**Kick-off: hot-swap E3.S NVMe SSD in its carrier**

Data-centre technicians replace failed flash drives from the cold aisle while the server runs. We need an E3.S solid-state drive with 1.6 TB of usable space, in a carrier for one server maker's bay. Volume is 200,000 a year.

**Drive**
- It is also sold alone: SFF-TA-1008 E3.S, 76 × 112.75 × 7.5 mm, four M3 side threads, SFF-TA-1002 1C card edge. It must leave the carrier with a small screwdriver.
- Electronics has chosen 512 GB flash chips (12 × 18 × 1 mm, 2.5 W) and one controller (19 × 19 × 1.2 mm, 7 W). The slot gives 25 W at 12 V.
- Clean, dry air from the front may warm by 15 K. The fans hold 250 Pa across the row. The case may reach 70 °C.

**Bay**
- 81.6 mm between side walls; carriers stack at 9.3 ±0.2 mm.
- Seated, the walls' front edges lie 119.3 mm ahead of the rear edge of the drive's case. The left wall has a window 5 mm long and 3.6 mm high. It starts 2 mm behind that front edge, with its middle 3.2 mm above the drive's underside.
- The socket takes up to 60 N to plug or unplug.

**Use**
- No tools. At most 20 N by hand to seat or unseat, and 8 N to release.
- The carrier draws itself home, and pushes itself out, over at least 4 mm. It locks when home.
- Whatever a hand pulls or presses survives 50 N.
- Nothing stands more than 8 mm ahead of the bay's front edge, because of the rack door.
- Activity and fault lamps show in the aisle.
- Each carrier touches the one above electrically, across the front.
- At most 165 g.

**Making**
- Mechanical parts should cost under 9 dollars a set.
- We make small metal and plastic parts. No tool may have more than one moving side core, and final assembly is by hand, without adjustment.

---

## What the bay and the hand ask for

Sizes are in mm: x across, y toward the aisle, z up. Drive and frame are measured from the lower rear edge of the case, front parts from the lower rear edge of the bezel, 106.2 further forward.

Three loads matter: 60 N at the socket, 50 N from a careless hand, and 25 W of heat. At 15 K rise, 25 W needs 25 / (1.2 × 1005 × 15) = 1.4 l/s of air. Usable space of 1.6 TB takes four 512 GB chips.

## Main choices

| Question | Chosen | Alternative, and why it loses |
|---|---|---|
| Drive and carrier | Closed drive screwed into a frame | Latch built onto the case: the drive could not be sold alone |
| Seating | Lever across most of the front | Straight push: 60 N on the hand. Lever with a 24 mm arm: 25 N at the open end of its swing |
| Case | Die-cast aluminium | Zinc: the two large plates hold about 18 cm³, so it adds about 70 g and breaks the mass limit. Sheet steel: a 1 mm wall holds two turns of M3 |
| Air | Through handle and bezel | Only between carriers: at most 1.3 × 79 = 103 mm², so over 13 m/s |
| Holding the drive | Two screws and two pegs | Four screws: two more to buy and drive |

## Getting heat out of a 7.5 mm drive

The board lies at mid-height, with its underside at z = 2.965. Chips face the cover, and soft pads lie on both sides of the board. Each 1 mm pad fits a 0.765 mm gap, a squeeze of 23.5%. The cover is 0.2 mm thinner over the taller controller, so one pad thickness serves all. With pads of 5 W/mK, 7 W through the controller's upper pad costs 7 × 0.000765 / (5 × 0.000361) = 3 K.

The pads push the cover up between corner screws that stand 92 mm apart lengthwise. Two posts therefore pass through the board and are screwed down from below.

Eight vents of 3.9 × 4.5 mm give 139 mm² in the bezel. Four ducts in the handle each feed two vents. Air leaves through a slot under the bezel and a notch in the frame, then runs under this drive and over the one below.

## A lever that works both ways

The handle turns at x = -33, 7.8 mm inside the bay wall's face. Its end lies 47.5 mm from the pivot, a ratio of 6.1.

- **Going in.** The toe enters the window at about 37° open and draws the carrier in by 9.4 × sin 34° + 0.5 = 5.8 mm. The hand's arm is then only 34 mm, and the wall's edge bears on the toe's slanting front, which acts like an arm of 12 mm, so the hand pushes 60 × 12 / (12 + 34) = 16 N. Seated, this falls to 8.5 N.
- **Coming out.** The heel presses on the wall's front edge and moves the carrier 4.9 mm. The worst pull is 60 × 9 / (9 + 29.5) = 14 N, at 45°.

Both figures leave out friction. The bezel stops the swing at both ends.

With 50 N on the open handle, the stop takes about 50 × 48 / 5.4 = 440 N at the middle of the toe's back, and the pivot about 500 N. That calls for a steel rivet held in an ear above and below.

The ducts leave two skins in the handle, at least 1.55 mm thick together and 6.2 mm deep. At the weakest place, 34.3 mm from the hand, 50 N gives at most 1715 / 9.9 = 173 MPa. Die-cast zinc yields at about 220 MPa.

## Locking without a second hand

A plastic button slides 1.7 mm sideways and carries a hook that overlaps the handle's end by 1.1 mm. A 45° ramp lets the shutting handle push the hook aside. On release, a torsion spring swings the handle out by about 11°, until the heel meets the wall. Its end then stands 9 mm out; whether that is enough to grip must be tried.

A pull of 50 N bends the hook's root: 50 × 1.55 / (2.55 × 1.9² / 6) = 51 MPa, against about 65 MPa for acetal. The sharp inner corner there raises this; it still needs a radius. The latch housing passes this pull to the bezel through a claw behind the bezel's face, so one screw is enough.

## Touching the carrier above

Seven domed fingers of 0.15 mm spring strip stand 9.67 mm high. The bezel above lies 9.35 mm up at that place, so they are pressed down by 0.1 to 0.5 mm over the pitch tolerance. Conductive foam would be rubbed sideways at each swap. The strip's leg is clamped between the frame and bare nickel on the bezel. The paint must also spare the bezel's underside where the domes touch.

## Pieces and how they are made

| Piece | Material, process | What this asks of the shape |
|---|---|---|
| Base, cover | Aluminium A380, die-cast, drilled, painted | Draft; side holes drilled, so no side cores; bare seats for earth |
| Frame | Steel DC01, 1 mm, progressive die, plated | One bend radius, shallow ribs |
| Spacers | Same strip, blanked, spot-welded | Flat, with a tail for the weld |
| Bezel, handle, latch housing | Zinc, die-cast | Draft, one side core each |
| Grounding spring | Stainless 301, blanked and formed | Shallow domes |
| Rivet | Steel C10C, cold-headed | Solid steps, no undercut |
| Handle spring | Stainless 301 wire, coiled | Room in the handle's hub |
| Button spring | Spring steel wire, coiled | A spigot on the button to guide it |
| Button | Acetal, moulded | Hollow knob for even walls |
| Light pipes | Clear polycarbonate, moulded | Round, polished ends |
| Pads, label, guard strip | Silicone; polyester, die-cut | Rounded corners |
| Board | FR4 laminate, 1.57 mm | Bevelled card edge |

Zinc suits the three front parts: they are small, so its weight costs little, and pegs, claw and ducts come straight from the die.

Bought in are the chips and three sizes of screw: M2 × 6 for the case, M2 × 5 in five places, and M3 × 6 for mounting.

## Order of assembly

1. Lay the lower pads and the board in the base, add the upper pads and the cover. Drive four screws from above and two from below, and stick on the label.
2. Put the button and its spring in the latch housing, slide the claw behind the bezel's face and drive the side screw.
3. Put the torsion spring in the handle. Hold the button aside, fit the handle, and set the rivet.
4. Add light pipes, grounding spring and guard strip, then screw on the frame with its welded spacers.
5. Slide the drive onto the pegs and drive two M3 screws. The pegs stand unevenly, at x = -30 and 35.5, so the drive cannot go in upside down.

## Check against the brief

| Target | Verdict |
|---|---|
| E3.S outline, side threads, card edge | Met: 76 × (104.9 + 7.85) × 7.5 mm, four M3; the card edge's contacts are not drawn |
| Drive leaves the carrier | Met: two T6 screws |
| 1.6 TB | Met: 2.05 TB raw |
| 25 W | To be tested; controller and flash take 17 W |
| 15 K, 250 Pa, 70 °C | To be tested; about 200 Pa estimated; the case's temperature must be worked out for the hottest inlet air, still to be asked of the buyer |
| Bay 81.6 mm wide, pitch 9.3 ±0.2 mm | Met: 81.2 mm over the ribs; rigid parts are 8.1 mm high, under the least pitch of 9.1 mm |
| Seat or unseat under 20 N | To be tested; 16 and 14 N before friction, which must be worked out at the toe and the bay's walls: only 4 N are left |
| Release under 8 N | To be tested; spring about 3 N at rest, by estimate; its force after the 1.7 mm stroke is still to be calculated |
| Moves itself 4 mm | Met: 5.8 mm in, 4.9 mm out |
| Locks when home | Met: toe in the window, hook on the handle; no tool needed |
| Survives 50 N | To be tested; the hook, the handle's skins, the rivet's tail and the frame's cross strip have the least margin. The last two need a sum first; if the strip yields beside its right screw, it must be stiffened |
| 8 mm ahead of the bay | Met: 5.5 mm, at the button |
| Two lamps | To be tested; two light pipes, but the lamps themselves are not drawn |
| Contact with the carrier above | To be tested; the domes overlap it at both pitch limits |
| 165 g | Met as drawn: 147 g, which leaves 18 g for the board's undrawn parts |
| 9 dollars | Not costed, quotes needed before release; served by casting instead of machining, pegs for two screws, and shared M2 × 5 screws |
| One side core, no adjustment | Met |

Three trade-offs remain. The front of the drive sits on pegs with 0.1 to 0.2 mm of play, not on screws. The case seam is metal on metal and keeps out neither water nor fine dust. The ducts weaken the handle, which is the price of the air.

design.py (build123d, millimetres) builds the pieces and their assembly, and ends with product, the parts list, where each made piece names the folder of its shop programs. Its other words: bodies: what moves as one, the first standing still; joins: how the copies of a body hold; joints: a tree, each at 0 in the pose drawn; after: joints that move first; holds_by: the pair that keeps a setting, or hand, or load; flexible: thin and springy; stops: copies that meet at the end of a range; springs: their two ends; order: each copy with the way it comes from, and how far; show: about six seconds of the product at work; set: formed after fitting; comes_out: pulls right out; part_of: the larger machine; yearly: how many are made in a year; spec: the ratings, loads, sizes and flows of such a product; aside: pushed off its place meanwhile; tools: tool points with their payload.

FILE: design.py
"""E3.S NVMe solid-state drive in a hot-swap carrier. The card edge points to -y, the bezel to +y."""
from math import acos, atan2, cos, degrees, hypot, pi, radians, sin, tan

from build123d import *


# Drive. Origin: middle of the lower rear edge of the case.
drive_w, drive_l, drive_h = 76, 112.75, 7.5  # SFF-TA-1008 E3.S
tongue_x, tongue_w, tongue_l, board_t = -10, 18.8, 7.85, 1.57  # card edge for an SFF-TA-1002 1C socket
bevel_l, bevel_angle = 1.1, 20
case_l, case_r, cover_t = drive_l - tongue_l, 1.5, 1.2
mid_z, seam_z = drive_h / 2, drive_h - cover_t
board_z, board_top = mid_z - board_t / 2, mid_z + board_t / 2
case_wall, case_floor, outer_draft, inner_draft, core_r = 1.2, 1.1, 1, 4, 0.5
lip_w, lip_h, lip_play, board_play, seat_d = 1.3, 1.4, 0.3, 0.5, 4.8
mouth_w, mouth_play, shutter_y = 20, 0.2, 0.3
screw_xs, screw_ys = (-29.7, 24), (3.5, 95.5)
case_screws = [(screw_xs[i], screw_ys[j]) for i, j in ((0, 0), (1, 0), (1, 1), (0, 1))]
m2, m2_clear, m2_sink, m2_drop, m2_head, m2_l = 2, 2.2, 4, 0.35, 3, 6
short_l, short_sink, short_drop = 5, 3.2, 0.1  # the shorter M2 screws
ties, tie_d, tie_z, tie_hole = [(-20, 48.5), (20, 48.5)], 4, 1.9, 5.2  # posts that hold the cover down against the pads, screwed from below
m3, m3_sink, m3_head, m3_l, side_y = 3, 5.8, 5.5, 6, 7.4
side_ys = side_y, case_l - side_y  # the drive's four side threads
t5, t6 = 1.45, 1.75  # hexalobular sockets, across their points
lug_w, lug_l, peg_lug = 4.4, 10.2, (10.5, 3.6)
recess_w, recess_l, recess_y, recess_depth = 10, 9.2, 6, 0.2
label_w, label_l, label_y, label_depth, film_t, sheet_r = 63, 26, 78.5, 0.15, 0.1, 1
controller_at, controller_size, decoupling_room = (tongue_x, 24), (19, 19, 1.2), (13, 9, 0.35)
flash_xs, flash_y, flash_size, pad_t = (-24, -8, 8, 24), 62, (12, 18, 1), 1
pad_gap = seam_z - board_top - flash_size[2]
flash_row = flash_xs[-1] - flash_xs[0] + flash_size[0], *flash_size[1:]
lamp_xs, lamp_z, lamp_hole = (20, 23.6), 5.1, 1.7

# Frame, with the drive's origin. The rails run in the server maker's own bay.
strip_t, bend_r, rail_x, cross_y = 1, 0.5, 40, case_l + 0.3
taper_y = 4
left_tip = [(taper_y, drive_h), (-1, 5.2), (-1, 1), (1.5, 0)]
right_tip = [(taper_y, drive_h), (-1, 5.4), (-2, 4.8), (-8, 4.8), (-8, 1), (-2, 1), (0.5, 0)]
spacer_tip, spacer_y = [(taper_y, drive_h), (0, 5.7), (0, 0.7), (1.5, 0)], 11.5
spacer_tail = [(21.5, 0), (21.5, 6), (spacer_y, 6), (spacer_y, drive_h)]  # the land for its spot weld
rib_ys, rib_w, rib_h = (23, 99), 2, 0.6
sink_hole, spacer_hole = 4.4, 4
peg_xs, peg_d, peg_l, peg_hole, peg_depth = (-30, 35.5), 2, 4.3, 2.1, 3.6  # unevenly placed, so that the drive fits one way up only
frame_screw_xs, pipe_hole = (-35.5, 27.4), 1.9
notch_xs, notch_z = (-24.5, 17), 2.2  # lets the air out of the bezel

# Bezel, and all that it carries. Origin: middle of its lower rear edge.
bezel_y, bezel_h = cross_y + strip_t, 8
die_draft, core_draft, foil_t = 0.5, 1.5, 0.15
face_y, step_y, lip_y, front_y = 10.1, 3, 14.5, 16.3
pivot, ear_r = (-33, 10.5), 3.7
hub_r, swing = 3.6, 45
ear_foot, ear_toe, seam_x = (-38.6, 8.6), (-27, face_y), (25.4, 29)
bezel_plan = [(-39, foil_t), (39.5, foil_t), (39.5, step_y), (seam_x[1], step_y), (seam_x[0], face_y), ear_toe, pivot, ear_foot]
lip_plan = [(-23.3, face_y), (5.1, face_y), (1.5, lip_y), (-19.5, lip_y)]
lip_drop = 0.15
lip_z, lead_in, fork_z, fork_x, fork_y, ledge = 6.55, 0.6, 1.3, -26.3, 2.5, (-29.2, 8.6)
hollow_xs, hollow_zs, face_t, outlet_xs, outlet_l = (-25.3, 25.2), (0.8, 6.5), 1.2, (-24.5, 24), 4.3
vent_x, vent_pitch, vents, vent_w, vent_zs = -22.2, 4.65, 8, 3.9, (1.1, 5.6)
nose_l, nose_zs, nose_angle = 2, (1.15, 5.45), 30
plug_xs, plug_y, plug_z, plug_wall, plug_core_xs = (26, 38.75), 7.4, 1.1, 1.1, (29.6, 34.6)
claw_window_xs, claw_zs, claw_play, claw_slide = (15.3, 18.2), (4.3, 6), 0.15, 1
rivet_head, head_t, head_seat, head_z = 5, 0.7, 5.7, 7.4
pivot_hole, tail_hole, tail_sink, rivet_play = 2.5, 1.8, 2.9, 0.06

# Grounding spring. Its fingers stand free; in the bay the neighbouring carrier presses them down.
foil_r, foil_w, foil_zs = 0.6, 62, (notch_z, 7.6)
leg_w, leg_top = 76, 6.5  # its leg is clamped between bezel and frame
spine_w, spine_l, bend_y, guard_y, guard_r = 54, 3, 0.8, 0.9, 0.5
pocket_z, pocket_play = 7.3, 0.5
fingers, finger_pitch, finger_w, finger_tilt = 7, 7.7, 4.4, 15
dome_reach, dome_d, dome_h = 3, 3.9, 1.1

# Handle
gap, bar_z, cheek_z, cam_zs, bar_y = 0.4, 1.5, 0.05, (1.8, 4.6), 15
handle_front = [(pivot[0] - hub_r, pivot[1]), (-36.2, 13.9), (-36, lip_y), (-32.2, front_y), (14.5, front_y), (16.3, bar_y)]
handle_end = (14.3, face_y)
cheek_rear = [(5.3, 10.7), (1.8, bar_y), (-19.8, bar_y), (-23.5, 10.7), (-26.8, 10.7), (-30.4, 13.9)]
# The bay's wall stands 0.2 outside the rail's rib and has a window 5 long, 2 behind its front edge. Levered about 6:1, the toe
# draws the drive in by the window and locks it; the heel pushes it out by 4.9 on the wall's front edge.
toe = [(-36.5, 7.5), (-42.4, 9.7), (-42.4, 11), (-39.8, 11.1)]
heel = [(-39.3, 13.9), (-41, 15.2), (-40.6, front_y)]
sill_x, duct_zs = -26.2, (0.85, 5.75)
coil_room = [(-35.3, 5), (-25.1, 5), (-25.4, bar_y), (-28, bar_y), (-32, 13), (-34.2, 12.5), (-35.1, 11.3)]
coil_room_zs, window_x, window_y, window_z = (2.65, 5.35), 13.1, 11.6, 1.15
coil_wire, coil_r, coil_pitch, coil_turns, coil_z = 0.4, 1.7, 0.45, 3.5, 3.2
fixed_leg, leg_angle, coil_preload = 6, 20, 65

# Latch housing, button, light pipes
housing_y, brow_y, brow_angle = 15.1, 13.9, 15
housing_wall, slide_play, stroke = 1.1, 0.2, 1.7
housing_plan = [(15.4, face_y), (25.6, face_y), (29.2, step_y), (39.9, step_y), (39.8, 12), (37.6, housing_y), (17.4, housing_y)]
housing_room = [(16.1, 9), (25, 2), (38.8, 2), (38.7, 11.7), (37.1, housing_y - housing_wall), (18.1, housing_y - housing_wall)]
claw_plan = [(15.4, face_y), (15.4, 8.8), (14.5, 8.8), (14.5, 7.6), (17, 7.6), (17, face_y), (17.6, 13), (16.9, 13)]
fixing_at = (39.9, 5.4, bezel_h / 2)  # the housing's screw
guide_xs, keeper_xs, keeper_y, slider_zs = (28.9, 30.3), (37.6, 38.85), 13.3, (1.35, 3.9)
knob_xs, knob_top = (31, 35.4), 6.65
knob_plan = [(knob_xs[0], 11), (knob_xs[1], 11), (knob_xs[1], 15.7), (36.7, 16), (36.7, 16.8), (35, 18.6), (31.6, 18.6), (knob_xs[0], 15.3)]
slider_plan = [(13.8, 12.3), (13.8, 11.9), (15.9, 11.9), (15.9, 10.3), (29.4, 10.3), (29.4, 7.6), (knob_xs[0], 7.6), (knob_xs[0], 10.7),
               (knob_xs[1], 10.7), (knob_xs[1], 13.8), (15.3, 13.8)]
spring_y, spring_z, spring_d, spring_wire, spring_l, spigot_d, spigot_l = 9.1, 2.6, 2.6, 0.3, 7.7, 1.8, 3.5
pipe_d, pipe_end_d, pipe_end_ls, pipe_play = 2, 1.4, (2.9, 1.1), 0.3

CUT, FROM_BOTTOM = Mode.SUBTRACT, (Align.CENTER, Align.CENTER, Align.MIN)


def polar(centre, r, angle):
    return centre[0] + r * cos(radians(angle)), centre[1] + r * sin(radians(angle))


def span(xs, ys):
    """The corners of a rectangle."""
    return [(xs[0], ys[0]), (xs[1], ys[0]), (xs[1], ys[1]), (xs[0], ys[1])]


def about(middle, width):
    return middle - width / 2, middle + width / 2


def inside(z):
    """Two heights, this far from the bezel's underside and top."""
    return z, bezel_h - z


def plan(corners):
    with BuildSketch() as sketch:
        Polygon(*corners, align=None)
    return sketch.sketch


def slab(outline, zs, widest_y=0, angle=0):
    """An outline between two heights, which close in by a draft angle: toward the front if it is positive."""
    with BuildPart() as part:
        extrude(Pos(Z=zs[0]) * outline, zs[1] - zs[0], dir=(0, 0, 1))
        if angle:
            draft(part.faces().filter_by(Axis.Z), Plane((0, widest_y, 0), z_dir=(0, angle, 0)), abs(angle))
    return part.part


def block(xs, ys, zs, taper=0, r=0):
    """A block that narrows from the first y to the second."""
    start = Plane((sum(xs) / 2, ys[0], sum(zs) / 2), x_dir=(1, 0, 0), z_dir=(0, ys[1] - ys[0], 0))
    with BuildPart() as part:
        with BuildSketch(start) as section:
            Rectangle(xs[1] - xs[0], zs[1] - zs[0])
            if r:
                fillet(section.vertices(), r)
        extrude(amount=abs(ys[1] - ys[0]), taper=taper)
    return part.part


def along_y(xs, y, z):
    """Places whose own z runs toward the front."""
    return Locations(*[Location((x, y, z), (-90, 0, 0)) for x in xs])


def from_below(places, z):
    """Places whose own z runs downward."""
    return Locations(*[Location((x, y, z), (180, 0, 0)) for x, y in places])


def case_room(inset=0):
    """The inside of the case at the seam, clear of the lugs for the side threads and the pegs."""
    with BuildSketch() as room:
        with Locations((0, case_l / 2)):
            Rectangle(drive_w - 2 * (case_wall + inset), case_l - 2 * (case_wall + inset))
            with GridLocations(drive_w, case_l, 2, 2):
                Rectangle(2 * (lug_w + inset), 2 * (lug_l + inset), mode=CUT)
        with Locations((-drive_w / 2, case_l)):
            Rectangle(*(2 * (size + inset) for size in peg_lug), mode=CUT)
        fillet(room.vertices(), 1)
    return room.sketch


def base_block():
    with BuildPart() as body:
        with BuildSketch(Plane((0, case_l / 2, seam_z), x_dir=(1, 0, 0), z_dir=(0, 0, -1))):
            RectangleRounded(drive_w, case_l, case_r)
        extrude(amount=seam_z, taper=outer_draft)
    return body.part


def make_base(drilled=True):
    with BuildPart() as base:
        add(base_block())
        extrude(Pos(Z=seam_z) * -case_room().face(), seam_z - case_floor, taper=inner_draft, mode=CUT)
        fillet(base.edges().filter_by_position(Axis.Z, case_floor - 0.01, case_floor + 0.01), core_r)
        for places, top in ((case_screws, board_z), (ties, tie_z)):  # seats of the board and of the cover's posts
            with Locations(*[(x, y, case_floor) for x, y in places]):
                Cone(seat_d / 2 + (top - case_floor) * tan(radians(inner_draft)), seat_d / 2, top - case_floor, align=FROM_BOTTOM)
        for at, (w, l, _) in ((controller_at, controller_size), ((0, flash_y), flash_row)):  # beds of the lower pads
            with BuildSketch(Plane((*at, case_floor))):
                RectangleRounded(w + 3, l + 3, 3)
            extrude(amount=board_z - pad_gap - case_floor, taper=45)
        with BuildSketch(Plane((*controller_at, board_z - pad_gap))):  # the pad gives way here to the capacitors under the controller
            RectangleRounded(*decoupling_room[:2], sheet_r)
        extrude(amount=-decoupling_room[2], mode=CUT)
        with BuildSketch(Plane.XZ):  # notch for the card edge
            with Locations((tongue_x, board_z - mouth_play)):
                Trapezoid(mouth_w + 2 * drive_h * tan(radians(outer_draft)), drive_h, 90 + outer_draft, align=(Align.CENTER, Align.MIN))
        extrude(amount=-case_wall - board_play, mode=CUT)
        for x in lamp_xs:
            add(block(about(x, pipe_d), (case_l - 2 * case_wall, case_l), (lamp_z - pipe_d / 2, seam_z)), mode=CUT)
        if drilled:
            with Locations(*[(x, y, board_z) for x, y in case_screws]):
                Hole(m2 / 2, board_z)
            with from_below(ties, 0):
                CounterSinkHole(m2_clear / 2, short_sink / 2, tie_z, 90)
            with Locations(*[Location((side * drive_w / 2, y, mid_z), (0, 90 * side, 0)) for side in (-1, 1) for y in side_ys]):
                Hole(m3 / 2, lug_w + 0.5)
            with along_y(peg_xs, case_l, mid_z):
                Hole(peg_hole / 2, peg_depth + 0.5)
    return base.part


def make_cover(drilled=True):
    with BuildPart() as cover:
        with BuildSketch(Plane.XY.offset(seam_z)):
            with Locations((0, case_l / 2)):
                RectangleRounded(drive_w, case_l, case_r)
        extrude(amount=cover_t, taper=outer_draft)
        with BuildSketch(Plane.XY.offset(seam_z)):  # lip inside the seam
            add(case_room(lip_play))
            add(case_room(lip_play + lip_w), mode=CUT)
            with Locations((sum(lamp_xs) / 2, case_l)):
                Rectangle(lamp_xs[1] - lamp_xs[0] + 2 * pipe_d, 6 * case_wall, mode=CUT)
        extrude(amount=-lip_h)
        with BuildSketch(Plane.XY.offset(seam_z)):  # bosses that clamp the board
            with Locations(*case_screws):
                Circle(seat_d / 2)
            add(case_room(lip_play), mode=Mode.INTERSECT)
        extrude(amount=board_top - seam_z)
        with Locations(*[(x, y, tie_z) for x, y in ties]):
            Cone(tie_d / 2, tie_d / 2 + (seam_z - tie_z) * tan(radians(2 * outer_draft)), seam_z - tie_z, align=FROM_BOTTOM)
        with BuildSketch(Plane((*controller_at, seam_z))):  # the controller stands higher than the flash
            RectangleRounded(controller_size[0] + 2, controller_size[1] + 2, 2)
        extrude(amount=controller_size[2] - flash_size[2], mode=CUT)
        with BuildSketch(Plane((0, label_y, drive_h))):
            RectangleRounded(label_w + 0.6, label_l + 0.6, sheet_r + 0.3)
        extrude(amount=-label_depth, mode=CUT)
        add(block(about(tongue_x, mouth_w - 2 * mouth_play), (shutter_y, case_wall + lip_play + lip_w), (board_top + mouth_play, seam_z)))
        with BuildSketch(Plane.XY.offset(drive_h)):
            with Locations(*[(x, recess_y) for x in screw_xs]):
                RectangleRounded(recess_w, recess_l, 0.5)
        extrude(amount=-recess_depth, mode=CUT)
        with BuildSketch(Plane.XY.offset(seam_z)):  # keeps the wall even under the recesses
            with Locations(*[(x, recess_y) for x in screw_xs]):
                RectangleRounded(recess_w + 2 * cover_t, recess_l + 2 * cover_t, cover_t)
            add(case_room(lip_play), mode=Mode.INTERSECT)
        extrude(amount=-recess_depth)
        if drilled:
            with Locations(*[(x, y, drive_h) for x, y in case_screws]):
                Hole(m2_sink / 2, m2_drop)
            with Locations(*[(x, y, drive_h - m2_drop) for x, y in case_screws]):
                CounterSinkHole(m2_clear / 2, m2_sink / 2, counter_sink_angle=90)
            with from_below(ties, tie_z):
                Hole(m2 / 2, short_l + 1 - tie_z)
    return cover.part


def board_outline():
    with BuildSketch() as outline:
        add(case_room(board_play))
        Polygon(*span(about(tongue_x, tongue_w), (-tongue_l, screw_ys[0])), align=None)
        fillet([v for v in outline.vertices() if abs(abs(v.X - tongue_x) - tongue_w / 2) < 0.01], 0.5)
        with Locations(*[(x, screw_ys[0] / 2) for x in screw_xs]):  # the rear screws pass through open slots
            SlotCenterToCenter(screw_ys[0], m2_clear, rotation=90, mode=CUT)
    return outline.sketch


def make_board():
    with BuildPart() as board:
        extrude(board_outline(), board_t)
        with Locations(*[(x, screw_ys[1]) for x in screw_xs]):
            Hole(m2_clear / 2)
        with Locations(*ties):
            Hole(tie_hole / 2)
        with BuildSketch(Plane.YZ):
            for z, way in ((0, 1), (board_t, -1)):
                Polygon((-tongue_l, z), (bevel_l - tongue_l, z), (-tongue_l, z + way * bevel_l * tan(radians(bevel_angle))), align=None)
        extrude(amount=drive_w, both=True, mode=CUT)
    return board.part


def make_chip(size):
    with BuildPart() as chip:
        Box(*size, align=FROM_BOTTOM)
    return chip.part


def make_sheet(w, l, t, r):
    with BuildPart() as sheet:
        with BuildSketch():
            RectangleRounded(w, l, r)
        extrude(amount=t)
    return sheet.part


def make_controller_pad():
    return make_sheet(*controller_size[:2], pad_t, sheet_r)


def make_flash_pad():
    return make_sheet(*flash_row[:2], pad_t, sheet_r)


def make_label():
    return make_sheet(label_w, label_l, film_t, sheet_r)


def make_guard_strip():
    return make_sheet(spine_w, spine_l - guard_y, film_t, guard_r)


def make_screw(d, length, head, socket):
    """Countersunk, with a hexalobular socket. Origin: top of the head."""
    with BuildPart() as screw:
        with BuildSketch(Plane.XZ):
            Polygon((0, 0), (head / 2, 0), (d / 2, (d - head) / 2), (d / 2, 0.2 - length), (d / 2 - 0.2, -length), (0, -length), align=None)
        revolve()
        with BuildSketch():
            Circle(socket / 2)
            with PolarLocations(0.54 * socket, 6):
                Circle(0.18 * socket, mode=CUT)
        extrude(amount=-0.4 * socket, mode=CUT)
    return screw.part


def side_view(corners):
    """The outline of a rail's tip or a spacer, with rounded corners."""
    with BuildSketch() as view:
        Polygon(*corners, align=None)
        fillet(view.vertices(), strip_t / 2)
    return view.sketch


def rail_rib(side, x):
    """A rib's shape, rising outward from the given face."""
    with BuildPart() as rib:
        with BuildSketch(Plane((side * x, sum(rib_ys) / 2, mid_z), x_dir=(0, 1, 0), z_dir=(side, 0, 0))):
            SlotOverall(rib_ys[1] - rib_ys[0] + 2 * rib_h, rib_w + 2 * rib_h)
        extrude(amount=rib_h, taper=45)
    return rib.part


def make_frame():
    with BuildPart() as frame:
        with BuildSketch() as section:
            RectangleRounded(2 * rail_x, 2 * bezel_y, bend_r + strip_t)
            RectangleRounded(2 * (rail_x - strip_t), 2 * cross_y, bend_r, mode=CUT)
            Polygon(*span(about(0, 4 * rail_x), (-2 * bezel_y, 2 * taper_y)), align=None, mode=CUT)
        extrude(amount=drive_h)
        for side, tip in ((-1, left_tip), (1, right_tip)):
            extrude(Plane.YZ.offset(side * rail_x) * side_view([*tip, (spacer_y, 0), (spacer_y, drive_h)]), strip_t, dir=(-side, 0, 0))
            add(rail_rib(side, rail_x))
            add(rail_rib(side, rail_x - strip_t), mode=CUT)
            with Locations(Location((side * rail_x, side_y, mid_z), (0, 90 * side, 0))):
                CounterSinkHole(sink_hole / 2, m3_sink / 2, strip_t, 90)
        add(block(notch_xs, (cross_y, bezel_y), (-1, notch_z), r=core_r), mode=CUT)
        with Locations(*[Location((x, cross_y, mid_z), (90, 0, 0)) for x in frame_screw_xs]):
            CounterSinkHole(m2_clear / 2, short_sink / 2, strip_t, 90)
        with along_y(peg_xs, bezel_y, mid_z):
            Hole(m2_clear / 2, strip_t)
        with along_y(lamp_xs, bezel_y, lamp_z):
            Hole(pipe_hole / 2, strip_t)
    return frame.part


def make_spacer():
    """Doubles the rail at its screw. It lies flat; its x runs along the rail."""
    with BuildPart() as spacer:
        extrude(side_view(spacer_tip + spacer_tail), strip_t, dir=(0, 0, 1))
        with Locations((side_y, mid_z)):
            Hole(spacer_hole / 2)
    return spacer.part


finger_xs = [(i - (fingers - 1) / 2) * finger_pitch for i in range(fingers)]
vent_xs = [vent_x + i * vent_pitch for i in range(vents)]
dome_y, dome_z = polar((spine_l, foil_zs[1]), dome_reach, finger_tilt)
fork_floor_z = fork_z + (front_y - pivot[1]) * tan(radians(core_draft))


def swung(point):
    """Where a point of the handle lies when it is wide open."""
    dx, dy = point[0] - pivot[0], point[1] - pivot[1]
    return polar(pivot, hypot(dx, dy), degrees(atan2(dy, dx)) + swing)


def comb_plan(play=0):
    """The grounding spring's spine and fingers, from above."""
    with BuildSketch() as comb:
        Polygon(*span(about(0, spine_w + play), (0, spine_l + play / 2)), align=None)
        for x in finger_xs:
            Polygon(*span(about(x, finger_w + 2 * play), (0, dome_y)), align=None)
            with Locations((x, dome_y)):
                Circle(finger_w / 2 + play)
    return comb.sketch


def bezel_recesses():
    """Open to the rear: room for the grounding spring's bend, the pockets that its fingers sink into, and the air outlet."""
    above = bezel_h + 1
    with BuildPart() as recesses:
        with BuildSketch(Plane.YZ):
            Polygon((foil_t, pocket_z - foil_r), (guard_y, pocket_z + 0.1), (guard_y, above), (foil_t, above), align=None)
        extrude(amount=foil_w / 2 + 0.2, both=True)
        add(slab(comb_plan(pocket_play), (pocket_z, above), 0, die_draft))
        add(block(outlet_xs, (0, outlet_l), (-1, hollow_zs[0] + 0.5), 1))
    return recesses.part

def make_bezel(drilled=True):
    with BuildSketch() as outline:
        Polygon(*bezel_plan, align=None)
        with Locations(pivot):
            Circle(ear_r)
        for foot, turn in ((ear_foot, -1), (ear_toe, 1)):  # the ear's flanks are tangent to it
            dx, dy = foot[0] - pivot[0], foot[1] - pivot[1]
            Polygon(pivot, foot, polar(pivot, ear_r, degrees(atan2(dy, dx) + turn * acos(ear_r / hypot(dx, dy)))), align=None)
    with BuildPart() as lip:
        add(slab(plan(lip_plan), (lip_z, bezel_h - lip_drop), 0, die_draft))
        chamfer(lip.faces().sort_by(Axis.Z)[0].edges().sort_by(Axis.Y)[1:], lead_in)
    root, tip = swung(toe[0]), swung(toe[1])  # the toe's back ends the swing on this face
    fork = [(-41, tip[1]), tip, root, (root[0] + 0.2, fork_y), (ledge[0] - 0.2, fork_y), ledge, (fork_x, ledge[1]), (fork_x, front_y), (-41, front_y)]
    with BuildPart() as bezel:
        add([slab(outline.sketch, inside(0), 0, die_draft), lip.part])
        add(slab(plan(fork), inside(fork_z), front_y, -core_draft), mode=CUT)
        add(block(hollow_xs, (0, face_y - face_t), hollow_zs, core_draft, core_r), mode=CUT)
        add(bezel_recesses(), mode=CUT)
        through = (face_y - face_t, face_y)
        for x in vent_xs:
            add(block(about(x, vent_w), through, vent_zs, r=core_r), mode=CUT)
        nose = span(about(vent_xs[-1] - vent_pitch / 2, vent_pitch - vent_w), (face_y, face_y + nose_l))
        add(slab(plan(nose), nose_zs, face_y, nose_angle))  # enters a duct and centres the handle before the hook catches
        add(block(claw_window_xs, through, (claw_zs[0] - claw_play, claw_zs[1] + claw_play)), mode=CUT)
        with along_y(lamp_xs, face_y, lamp_z):
            Hole((pipe_d + pipe_play) / 2, face_t)
        add(block(plug_xs, (step_y, plug_y), inside(plug_z), 1))  # carries the latch housing
        add(block(plug_core_xs, (plug_y, fork_y), inside(plug_z + plug_wall), 2 * core_draft, core_r), mode=CUT)
        with along_y(peg_xs, -peg_l, mid_z):  # pegs that carry the front of the drive
            Cone(peg_d / 2 - peg_l * tan(radians(die_draft)), peg_d / 2, peg_l + foil_t, align=FROM_BOTTOM)
        chamfer(bezel.edges().group_by(Axis.Y)[0], 0.3)
        with Locations((*pivot, bezel_h)):
            Hole(head_seat / 2, bezel_h - head_z)
        if drilled:
            with Locations((*pivot, bezel_h)):
                Hole(pivot_hole / 2, bezel_h / 2)
            with from_below([pivot], 0):
                CounterSinkHole(tail_hole / 2, tail_sink / 2, bezel_h / 2, 90)
            with Locations(Location((plug_xs[1], *fixing_at[1:]), (0, 90, 0)), *[Location((x, foil_t, mid_z), (90, 0, 0)) for x in frame_screw_xs]):
                Hole(m2 / 2, short_l + 0.3)
    return bezel.part


def rivet_profile(staked):
    """A shoulder rivet: the handle turns on the shank, the tail is upset under the bezel."""
    shank_r, tail_r, top = (pivot_hole - rivet_play) / 2, (tail_hole - rivet_play) / 2, head_z + head_t
    sink_z, flush_z = (tail_sink - tail_hole) / 2, 0.1
    upset_r = tail_sink / 2 - flush_z
    upset_volume = pi * (sink_z - flush_z) / 3 * (upset_r**2 + upset_r * tail_hole / 2 + tail_hole**2 / 4)
    end_z = sink_z - upset_volume / (pi * tail_r**2)
    tail = [(0, flush_z), (upset_r, flush_z), (tail_hole / 2, sink_z), (tail_r, sink_z)] if staked else [(0, end_z), (tail_r, end_z)]
    head = [(rivet_head / 2, head_z), (rivet_head / 2, top - 0.15), (rivet_head / 2 - 0.15, top), (0, top)]
    return [*tail, (tail_r, fork_floor_z), (shank_r - 0.15, fork_floor_z), (shank_r, fork_floor_z + 0.25), (shank_r, head_z), *head]


def make_rivet(staked=True):
    with BuildPart() as rivet:
        with BuildSketch(Plane.XZ):
            Polygon(*rivet_profile(staked), align=None)
        revolve()
    return rivet.part


def spring_form(skin):
    """The solid that the grounding spring lies on (skin 0), or that it fills out (skin foil_t)."""
    root = spine_l - skin * tan(radians(finger_tilt / 2)), foil_zs[1] + skin
    end = polar(root, 3 * dome_reach, finger_tilt)
    dome_r = (dome_d**2 / 4 + dome_h**2) / (2 * dome_h)
    with BuildPart() as form:
        with BuildSketch(Plane.YZ) as section:
            Polygon((foil_t - skin, 0), (end[0], 0), end, root, (foil_t - skin, root[1]), align=None)
            bend, crease = section.vertices().filter_by_position(Axis.Y, root[1] - 0.01, root[1] + 0.01).sort_by(Axis.X)
            fillet(bend, foil_r + skin)
            fillet(crease, foil_r + foil_t - skin)
        extrude(amount=leg_w / 2 + 3, both=True)
        with Locations(*[Location((x, *polar((dome_y, dome_z), dome_h - dome_r, 90 + finger_tilt)), (finger_tilt, 0, 0)) for x in finger_xs]):
            Sphere(dome_r + skin)
    return form.part


def make_grounding_spring(pierced=True):
    with BuildPart() as spring:
        add(spring_form(foil_t))
        add(spring_form(0), mode=CUT)
        add(slab(comb_plan() + plan(span(about(0, foil_w), (-1, bend_y))), (foil_zs[0], 2 * bezel_h)), mode=Mode.INTERSECT)
        add(block(about(0, leg_w), (0, foil_t), (foil_zs[0], leg_top)))
        if pierced:
            with along_y(peg_xs + frame_screw_xs, foil_t, mid_z):
                Hole(m2_clear / 2, foil_t)
            with along_y(lamp_xs, foil_t, lamp_z):
                Hole(lamp_hole / 2, foil_t)
    return spring.part


def handle_hollows():
    """Open to the front: four ducts, each before two of the bezel's vents, and the room for the button's hook, which is open below too."""
    with BuildPart() as hollows:
        for x in vent_xs[::2]:
            add(block(about(x + vent_pitch / 2, vent_pitch + vent_w), (front_y, face_y), duct_zs, core_draft, core_r))
        add(block((window_x, window_x + 6), (front_y, window_y), (-1, bezel_h - window_z), core_draft))
    return hollows.part


def make_handle(drilled=True):
    with BuildSketch() as bar:
        Polygon(*handle_front, handle_end, (pivot[0], face_y), align=None)
        with Locations(pivot):
            Circle(hub_r)
    with BuildSketch() as cheeks:
        Polygon(*handle_front[1:], handle_end, *cheek_rear, align=None)
        Polygon(*span(about(0, drive_w), (0, cheek_rear[0][1])), align=None, mode=CUT)
        with Locations(pivot):
            Circle(ear_r + gap, mode=CUT)
    cam = plan([(pivot[0], pivot[1] - hub_r), *toe, *heel, handle_front[3]])
    with BuildPart() as handle:
        add(slab(cam, cam_zs, pivot[1], -die_draft))
        add(slab(cam, cam_zs, pivot[1], die_draft), mode=Mode.INTERSECT)
        add(slab(bar.sketch, inside(bar_z), front_y, -core_draft))
        add(slab(cheeks.sketch, inside(cheek_z), front_y, -2 * die_draft))
        add(slab(plan([(sill_x, face_y), handle_end, handle_front[-1], (sill_x, bar_y)]), (cheek_z, bezel_h / 2), front_y, -2 * die_draft))
        add(slab(plan(coil_room), coil_room_zs, coil_room[0][1], core_draft), mode=CUT)  # the bore bears above and below the coil
        add(handle_hollows(), mode=CUT)
        if drilled:
            with Locations((*pivot, bezel_h)):
                Hole(pivot_hole / 2)
    return handle.part


coil_angle = coil_turns * 360 - leg_angle
coil_top = coil_z + coil_pitch * coil_angle / 360
coil_end = polar((0, 0), coil_r, 90 + leg_angle)
moving_leg = (bar_y - coil_wire / 2 - pivot[1] - coil_end[1]) / sin(radians(leg_angle))
leg_tips = (fixed_leg, -coil_r, coil_z), (*polar(coil_end, moving_leg, leg_angle), coil_top)


def make_handle_spring():
    """One leg lies on the bezel's ledge, the other presses the handle open. Origin: on the pivot."""
    with BuildPart() as spring:
        with BuildSketch(Plane.XZ):
            Polygon(*span(about(coil_r, coil_wire), (coil_z - coil_wire / 2, coil_top + coil_wire / 2)), align=None)
        revolve()
        for tip, heading, length in ((leg_tips[0], 0, fixed_leg), (leg_tips[1], leg_angle, moving_leg)):
            with BuildSketch(Plane(tip, z_dir=(*polar((0, 0), -1, heading), 0))):
                Circle(coil_wire / 2 - 0.005)
            extrude(amount=length)
    return spring.part


def make_latch_housing():
    """A screw holds its outer end. Its inner end takes the pull of the hook, by a claw that is slid behind the bezel's face."""
    roof_z, wall_y = slider_zs[1] + slide_play, housing_y - housing_wall
    with BuildPart() as housing:
        add(slab(plan(housing_plan), inside(0), 0, die_draft))
        add(slab(plan(housing_plan), inside(0), brow_y, brow_angle), mode=Mode.INTERSECT)
        add(slab(plan(housing_room), inside(window_z), wall_y, core_draft), mode=CUT)
        add(block((slider_plan[0][0], lamp_xs[0]), (face_y, wall_y), (window_z, roof_z), die_draft), mode=CUT)
        add(block((knob_xs[0], knob_xs[1] + stroke), (wall_y, housing_y), inside(window_z)), mode=CUT)
        add(block(guide_xs, (wall_y, plug_y + slide_play), (roof_z, bezel_h - housing_wall / 2), die_draft))  # holds the button down
        add(block(keeper_xs, (keeper_y, plug_y + slide_play), (roof_z, roof_z + 1.2), die_draft))  # keeps the spring's end
        add(slab(plan(claw_plan), claw_zs))
        with Locations(Location(fixing_at, (0, 90, 0))):
            CounterSinkHole(m2_clear / 2, short_sink / 2, 2 * housing_wall, 90)
        with along_y(lamp_xs, housing_y, lamp_z):
            Hole(lamp_hole / 2, housing_wall)
    return housing.part


def knob_hollow():
    with BuildPart() as hollow:
        with BuildSketch(Plane.XY.offset(slider_zs[0])):
            with Locations((sum(knob_xs) / 2, housing_y - 0.3)):
                RectangleRounded(1.8, 5, 0.6)
        extrude(amount=knob_top - slider_zs[0] - 1.3, taper=1)
    return hollow.part


def make_button():
    """It is pressed toward +x, which draws its hook out of the handle. The knob's flange clears the housing even when the button cocks."""
    with BuildPart() as button:
        add(slab(plan(slider_plan), slider_zs))
        add(slab(plan(knob_plan), (slider_zs[0], spring_z)))
        extrude(Pos(Z=spring_z) * plan(knob_plan), knob_top - spring_z, taper=1)
        add(knob_hollow(), mode=CUT)
        with BuildSketch(Plane.YZ.offset(knob_xs[0])):
            with Locations((spring_y, spring_z)):
                Circle(spigot_d / 2)
        extrude(amount=spigot_l)
    return button.part


def make_button_spring():
    with BuildPart() as spring:
        Cylinder(spring_d / 2, spring_l, align=FROM_BOTTOM)
        Hole(spring_d / 2 - spring_wire)
    return spring.part


def make_light_pipe():
    """Its shoulders lie between the grounding spring and the housing's front wall; its tail reaches into the drive, close to the lamp."""
    body_l = housing_y - housing_wall - foil_t - pipe_play
    with BuildPart() as pipe:
        with Locations((0, 0, -pipe_end_ls[0])):
            Cylinder(pipe_end_d / 2, body_l + sum(pipe_end_ls), align=FROM_BOTTOM)
        chamfer(pipe.edges().filter_by(GeomType.CIRCLE), 0.2)
        Cylinder(pipe_d / 2, body_l, align=FROM_BOTTOM)
    return pipe.part


if __name__ == "__main__":
    front = Pos(Y=bezel_y)
    on_pivot = front * Pos(*pivot)
    flash, spacer, pipe = make_chip(flash_size), make_spacer(), make_light_pipe()
    controller_pad, flash_pad = make_controller_pad(), make_flash_pad()
    case_screw, mounting_screw = make_screw(m2, m2_l, m2_head, t5), make_screw(m3, m3_l, m3_head, t6)
    short_screw = Pos(Z=-short_drop) * make_screw(m2, short_l, m2_head, t5)
    assembly = Compound(children=[
        Location() * make_base(),  # Base-1
        Location() * make_cover(),  # Cover-1
        Pos(Z=board_z) * make_board(),  # Board-1
        Pos(*controller_at, board_top) * make_chip(controller_size),  # Controller-1
        *[Pos(x, flash_y, board_top) * flash for x in flash_xs],  # Flash
        *[Pos(*controller_at, z) * controller_pad for z in (board_top + controller_size[2], board_z - pad_t)],  # Controller thermal pad
        *[Pos(0, flash_y, z) * flash_pad for z in (board_top + flash_size[2], board_z - pad_t)],  # Flash thermal pad
        *[Pos(x, y, drive_h - m2_drop - (m2_sink - m2_head) / 2) * case_screw for x, y in case_screws],  # Case screw
        *[Location((x, y, 0), (180, 0, 0)) * short_screw for x, y in ties],  # Middle screw
        Pos(0, label_y, drive_h - label_depth) * make_label(),  # Label-1
        Location() * make_frame(),  # Frame-1
        *[Plane.YZ.offset(x).location * spacer for x in (strip_t - rail_x, rail_x - 2 * strip_t)],  # Spacer
        *[Location((side * (rail_x - (m3_sink - m3_head) / 2), side_y, mid_z), (0, 90 * side, 0)) * mounting_screw for side in (-1, 1)],  # Mounting screw
        *[Location((x, cross_y, mid_z), (90, 0, 0)) * short_screw for x in frame_screw_xs],  # Frame screw
        front * make_bezel(),  # Bezel-1
        front * make_grounding_spring(),  # Grounding spring-1
        front * Pos(0, (guard_y + spine_l) / 2, foil_zs[1] + foil_t) * make_guard_strip(),  # Guard strip-1
        front * make_handle(),  # Handle-1
        on_pivot * make_rivet(),  # Rivet-1
        on_pivot * make_handle_spring(),  # Handle spring-1
        front * make_latch_housing(),  # Latch housing-1
        front * Location(fixing_at, (0, 90, 0)) * short_screw,  # Housing screw-1
        front * make_button(),  # Button-1
        front * Location((knob_xs[0], spring_y, spring_z), (0, 90, 0)) * make_button_spring(),  # Button spring-1
        *[front * Location((x, foil_t + pipe_play / 2, lamp_z), (-90, 0, 0)) * pipe for x in lamp_xs],  # Light pipe
    ])


def at_front(x, y, z):
    return [x, bezel_y + y, z]


def copies(name, count):
    return [f"{name}-{i + 1}" for i in range(count)]


def male_thread(d, pitch, length, head):
    return [{"male": True, "d": d, "pitch": pitch, "from": [0, 0, (d - head) / 2], "to": [0, 0, -length]}]


ABOVE, BELOW, AHEAD, BEHIND = [0, 0, 1], [0, 0, -1], [0, 1, 0], [0, -1, 0]
CHIPS = ["Controller-1", *copies("Flash", 4)]
UPPER_PADS, LOWER_PADS = zip(copies("Controller thermal pad", 2), copies("Flash thermal pad", 2))
UNSCREWED = 360 * m3_l / 0.5
SHORT_SCREW = {"bought": "countersunk screw M2 x 5, small head of 3 mm, hexalobular T5, locking patch", "finish": "blackened steel", "material": "steel",
               "threads": male_thread(m2, 0.4, short_l, m2_head)}
product = {
    "name": "E3.S NVMe solid-state drive in a hot-swap carrier",
    "yearly": 200000,
    "part_of": "rack server",
    "pieces": {
        "Base": {"folder": "base", "material": "aluminium A380", "finish": "#2a2a2d paint"},
        "Cover": {"folder": "cover", "material": "aluminium A380", "finish": "#4d4c4c paint"},
        "Board": {"folder": "board", "material": "FR4", "finish": "#c8935c plastic"},  # bare laminate, under its green mask
        "Controller": {"bought": "NVMe PCIe Gen5 controller, BGA-529 19 x 19, 7 W", "finish": "black plastic", "grams": 1},
        "Flash": {"bought": "NAND flash 512 GB, BGA-132 12 x 18, 2.5 W", "finish": "black plastic", "grams": 0.5},
        "Controller thermal pad": {"folder": "controller_pad", "material": "silicone", "finish": "#d9a7ac rubber"},
        "Flash thermal pad": {"folder": "flash_pad", "material": "silicone", "finish": "#d9a7ac rubber"},
        "Case screw": {"bought": "countersunk screw M2 x 6, small head of 3 mm, hexalobular T5, locking patch", "finish": "blackened steel", "material": "steel",
                       "threads": male_thread(m2, 0.4, m2_l, m2_head)},
        "Middle screw": SHORT_SCREW,
        "Label": {"folder": "label", "material": "PET", "finish": "white plastic"},
        "Frame": {"folder": "frame", "material": "steel DC01", "finish": "nickel"},
        "Spacer": {"folder": "spacer", "material": "steel DC01", "finish": "nickel"},
        "Mounting screw": {"bought": "countersunk screw M3 x 6, hexalobular T6, locking patch", "finish": "blackened steel", "material": "steel",
                           "threads": male_thread(m3, 0.5, m3_l, m3_head)},
        "Frame screw": SHORT_SCREW,  # clamps frame, grounding spring and bezel together
        "Bezel": {"folder": "bezel", "material": "zinc", "finish": "#5c5957 paint"},
        "Grounding spring": {"folder": "grounding_spring", "material": "stainless spring steel 301", "finish": "stainless steel", "flexible": True},
        "Guard strip": {"folder": "guard_strip", "material": "PET", "finish": "#555555 plastic"},
        "Handle": {"folder": "handle", "material": "zinc", "finish": "#5c5957 paint"},
        "Rivet": {"folder": "rivet", "material": "cold-heading steel C10C", "finish": "nickel", "set": True},
        "Handle spring": {"folder": "handle_spring", "material": "stainless spring steel 301", "finish": "stainless steel"},
        "Latch housing": {"folder": "latch_housing", "material": "zinc", "finish": "#625f5c paint"},
        "Housing screw": SHORT_SCREW,
        "Button": {"folder": "button", "material": "acetal (POM)", "finish": "#66686c plastic"},
        "Button spring": {"folder": "button_spring", "material": "spring steel", "finish": "steel"},
        "Light pipe": {"folder": "light_pipe", "material": "PC", "finish": "clear"},
    },
    "bodies": {"carrier": ["Frame-1"], "handle": ["Handle-1"], "button": ["Button-1"],
               "drive": ["Base-1", "Cover-1", "Board-1", *CHIPS, *UPPER_PADS, *LOWER_PADS, *copies("Case screw", 4), *copies("Middle screw", 2), "Label-1"],
               "left screw": ["Mounting screw-1"], "right screw": ["Mounting screw-2"]},
    "joins": [
        *[[chip, "Board-1", "solder"] for chip in CHIPS],
        *[[pad, "Cover-1", "glue"] for pad in UPPER_PADS],  # the pads are held by their tack and their squeeze
        *[[pad, "Base-1", "glue"] for pad in LOWER_PADS],
        ["Label-1", "Cover-1", "glue"],
        ["Guard strip-1", "Grounding spring-1", "glue"],
        *[[spacer, "Frame-1", "weld"] for spacer in copies("Spacer", 2)],  # spot welds
        ["Rivet-1", "Bezel-1", "stake"],
    ],
    "joints": [
        {"name": "release", "type": "slide", "on": "carrier", "moves": "button", "at": at_front(knob_xs[0], housing_y, spring_z), "axis": [1, 0, 0],
         "range": [0, stroke]},
        {"name": "swing", "type": "hinge", "on": "carrier", "moves": "handle", "at": at_front(*pivot, bezel_h / 2), "axis": ABOVE,
         "range": [0, swing], "after": {"release": stroke}, "holds_by": ["Button-1", "Handle-1"]},
        *[{"name": name, "type": "screw", "on": "drive", "moves": name, "at": [side * rail_x, side_y, mid_z], "axis": [side, 0, 0],
           "pitch": 0.5, "range": [0, UNSCREWED], "comes_out": True} for name, side in (("left screw", -1), ("right screw", 1))],
        {"name": "drive out", "type": "slide", "on": "carrier", "moves": "drive", "at": [0, 0, mid_z], "axis": BEHIND, "range": [0, case_l],
         "after": {"left screw": UNSCREWED, "right screw": UNSCREWED}, "comes_out": True},
    ],
    "stops": [
        {"joint": "release", "at": 0, "between": ["Button-1", "Latch housing-1"]},
        {"joint": "release", "at": stroke, "between": ["Button-1", "Latch housing-1"]},
        {"joint": "swing", "at": 0, "between": ["Handle-1", "Bezel-1"]},
        {"joint": "swing", "at": swing, "between": ["Handle-1", "Bezel-1"]},
    ],
    "springs": [
        {"copy": "Button spring-1", "from": ["button", at_front(knob_xs[0], spring_y, spring_z)],
         "to": ["carrier", at_front(knob_xs[0] + spring_l, spring_y, spring_z)]},
        {"copy": "Handle spring-1", **{end: [body, at_front(pivot[0] + x, pivot[1] + y, z)]
                                       for end, body, (x, y, z) in zip(("from", "to"), ("carrier", "handle"), leg_tips)}},
    ],

    "order": [
        {"group": "board", "steps": [{"put": ["Board-1"]}, {"put": CHIPS, "from": ABOVE, "travel": 5}]},
        {"group": "drive", "steps": [
            {"put": ["Base-1"]},
            {"put": [*LOWER_PADS], "from": ABOVE, "travel": 10},
            {"put": ["@board"], "from": ABOVE, "travel": 10},
            {"put": [*UPPER_PADS], "from": ABOVE, "travel": 5},
            {"put": ["Cover-1"], "from": ABOVE, "travel": 10},
            {"put": copies("Case screw", 4), "from": ABOVE, "travel": 10},
            {"put": copies("Middle screw", 2), "from": BELOW, "travel": 10},
            {"put": ["Label-1"], "from": ABOVE, "travel": 5}]},
        {"group": "frame", "steps": [
            {"put": ["Frame-1"]},
            {"put": ["Spacer-1"], "from": [1, 0, 0], "travel": 10},
            {"put": ["Spacer-2"], "from": [-1, 0, 0], "travel": 10}]},
        {"group": "button", "steps": [{"put": ["Button-1"]}, {"put": ["Button spring-1"], "from": [1, 0, 0], "travel": 10}]},
        {"group": "latch", "steps": [{"put": ["Latch housing-1"]}, {"put": ["@button"], "from": BEHIND, "travel": 20}]},
        {"group": "handle", "steps": [{"put": ["Handle-1"]}, {"put": ["Handle spring-1"], "from": BEHIND, "travel": 15}]},  # its slot pilots the coil
        {"put": ["Bezel-1"]},
        {"put": ["@latch"], "path": [[claw_slide, 0, 0], [0, 15, 0]]},
        {"put": ["Housing screw-1"], "from": [1, 0, 0], "travel": 10},
        {"put": ["@handle"], "from": AHEAD, "travel": 15, "aside": {"Button-1": [stroke, 0, 0]}},
        {"put": ["Rivet-1"], "from": ABOVE, "travel": 12},
        {"put": copies("Light pipe", 2), "from": BEHIND, "travel": 20},
        {"put": ["Grounding spring-1"], "from": BEHIND, "travel": 15},
        {"put": ["Guard strip-1"], "from": ABOVE, "travel": 5},
        {"put": ["@frame"], "from": BEHIND, "travel": 10},
        {"put": copies("Frame screw", 2), "from": BEHIND, "travel": 10},
        {"put": ["@drive"], "from": BEHIND, "travel": 120},
        {"put": ["Mounting screw-1"], "from": [-1, 0, 0], "travel": 10},
        {"put": ["Mounting screw-2"], "from": [1, 0, 0], "travel": 10},
    ],
    "show": [
        {"move": {"release": stroke}, "seconds": 0.7},
        {"move": {"swing": swing}, "seconds": 1.2},
        {"move": {"release": 0}, "seconds": 0.5},
        {"move": {"swing": 6}, "seconds": 1.2},
        {"move": {"release": stroke}, "seconds": 0.3},  # the shutting handle itself pushes the hook aside by its ramp
        {"move": {"swing": 0}, "seconds": 0.3},
        {"move": {"release": 0}, "seconds": 0.3},
        {"light": True, "seconds": 1.5},
    ],
    "spec": {
        "mates": [["Base-1", "E3.S"], ["Board-1", "SFF-TA-1002 1C"]],
        "swap": {"pull": AHEAD, "grip": "Handle-1", "release": "release", "tools": False},
        "air": {"in": AHEAD, "watts": 25, "rise": 15, "m_s": 2},  # m_s is before the bay; the air passes through and beside the bezel, then between the drives
        "loads": [{"joint": "swing", "newtons": 50}, {"joint": "release", "newtons": 50}],
        "volts": 12, "watts": 25, "grams": 147,
    },
}
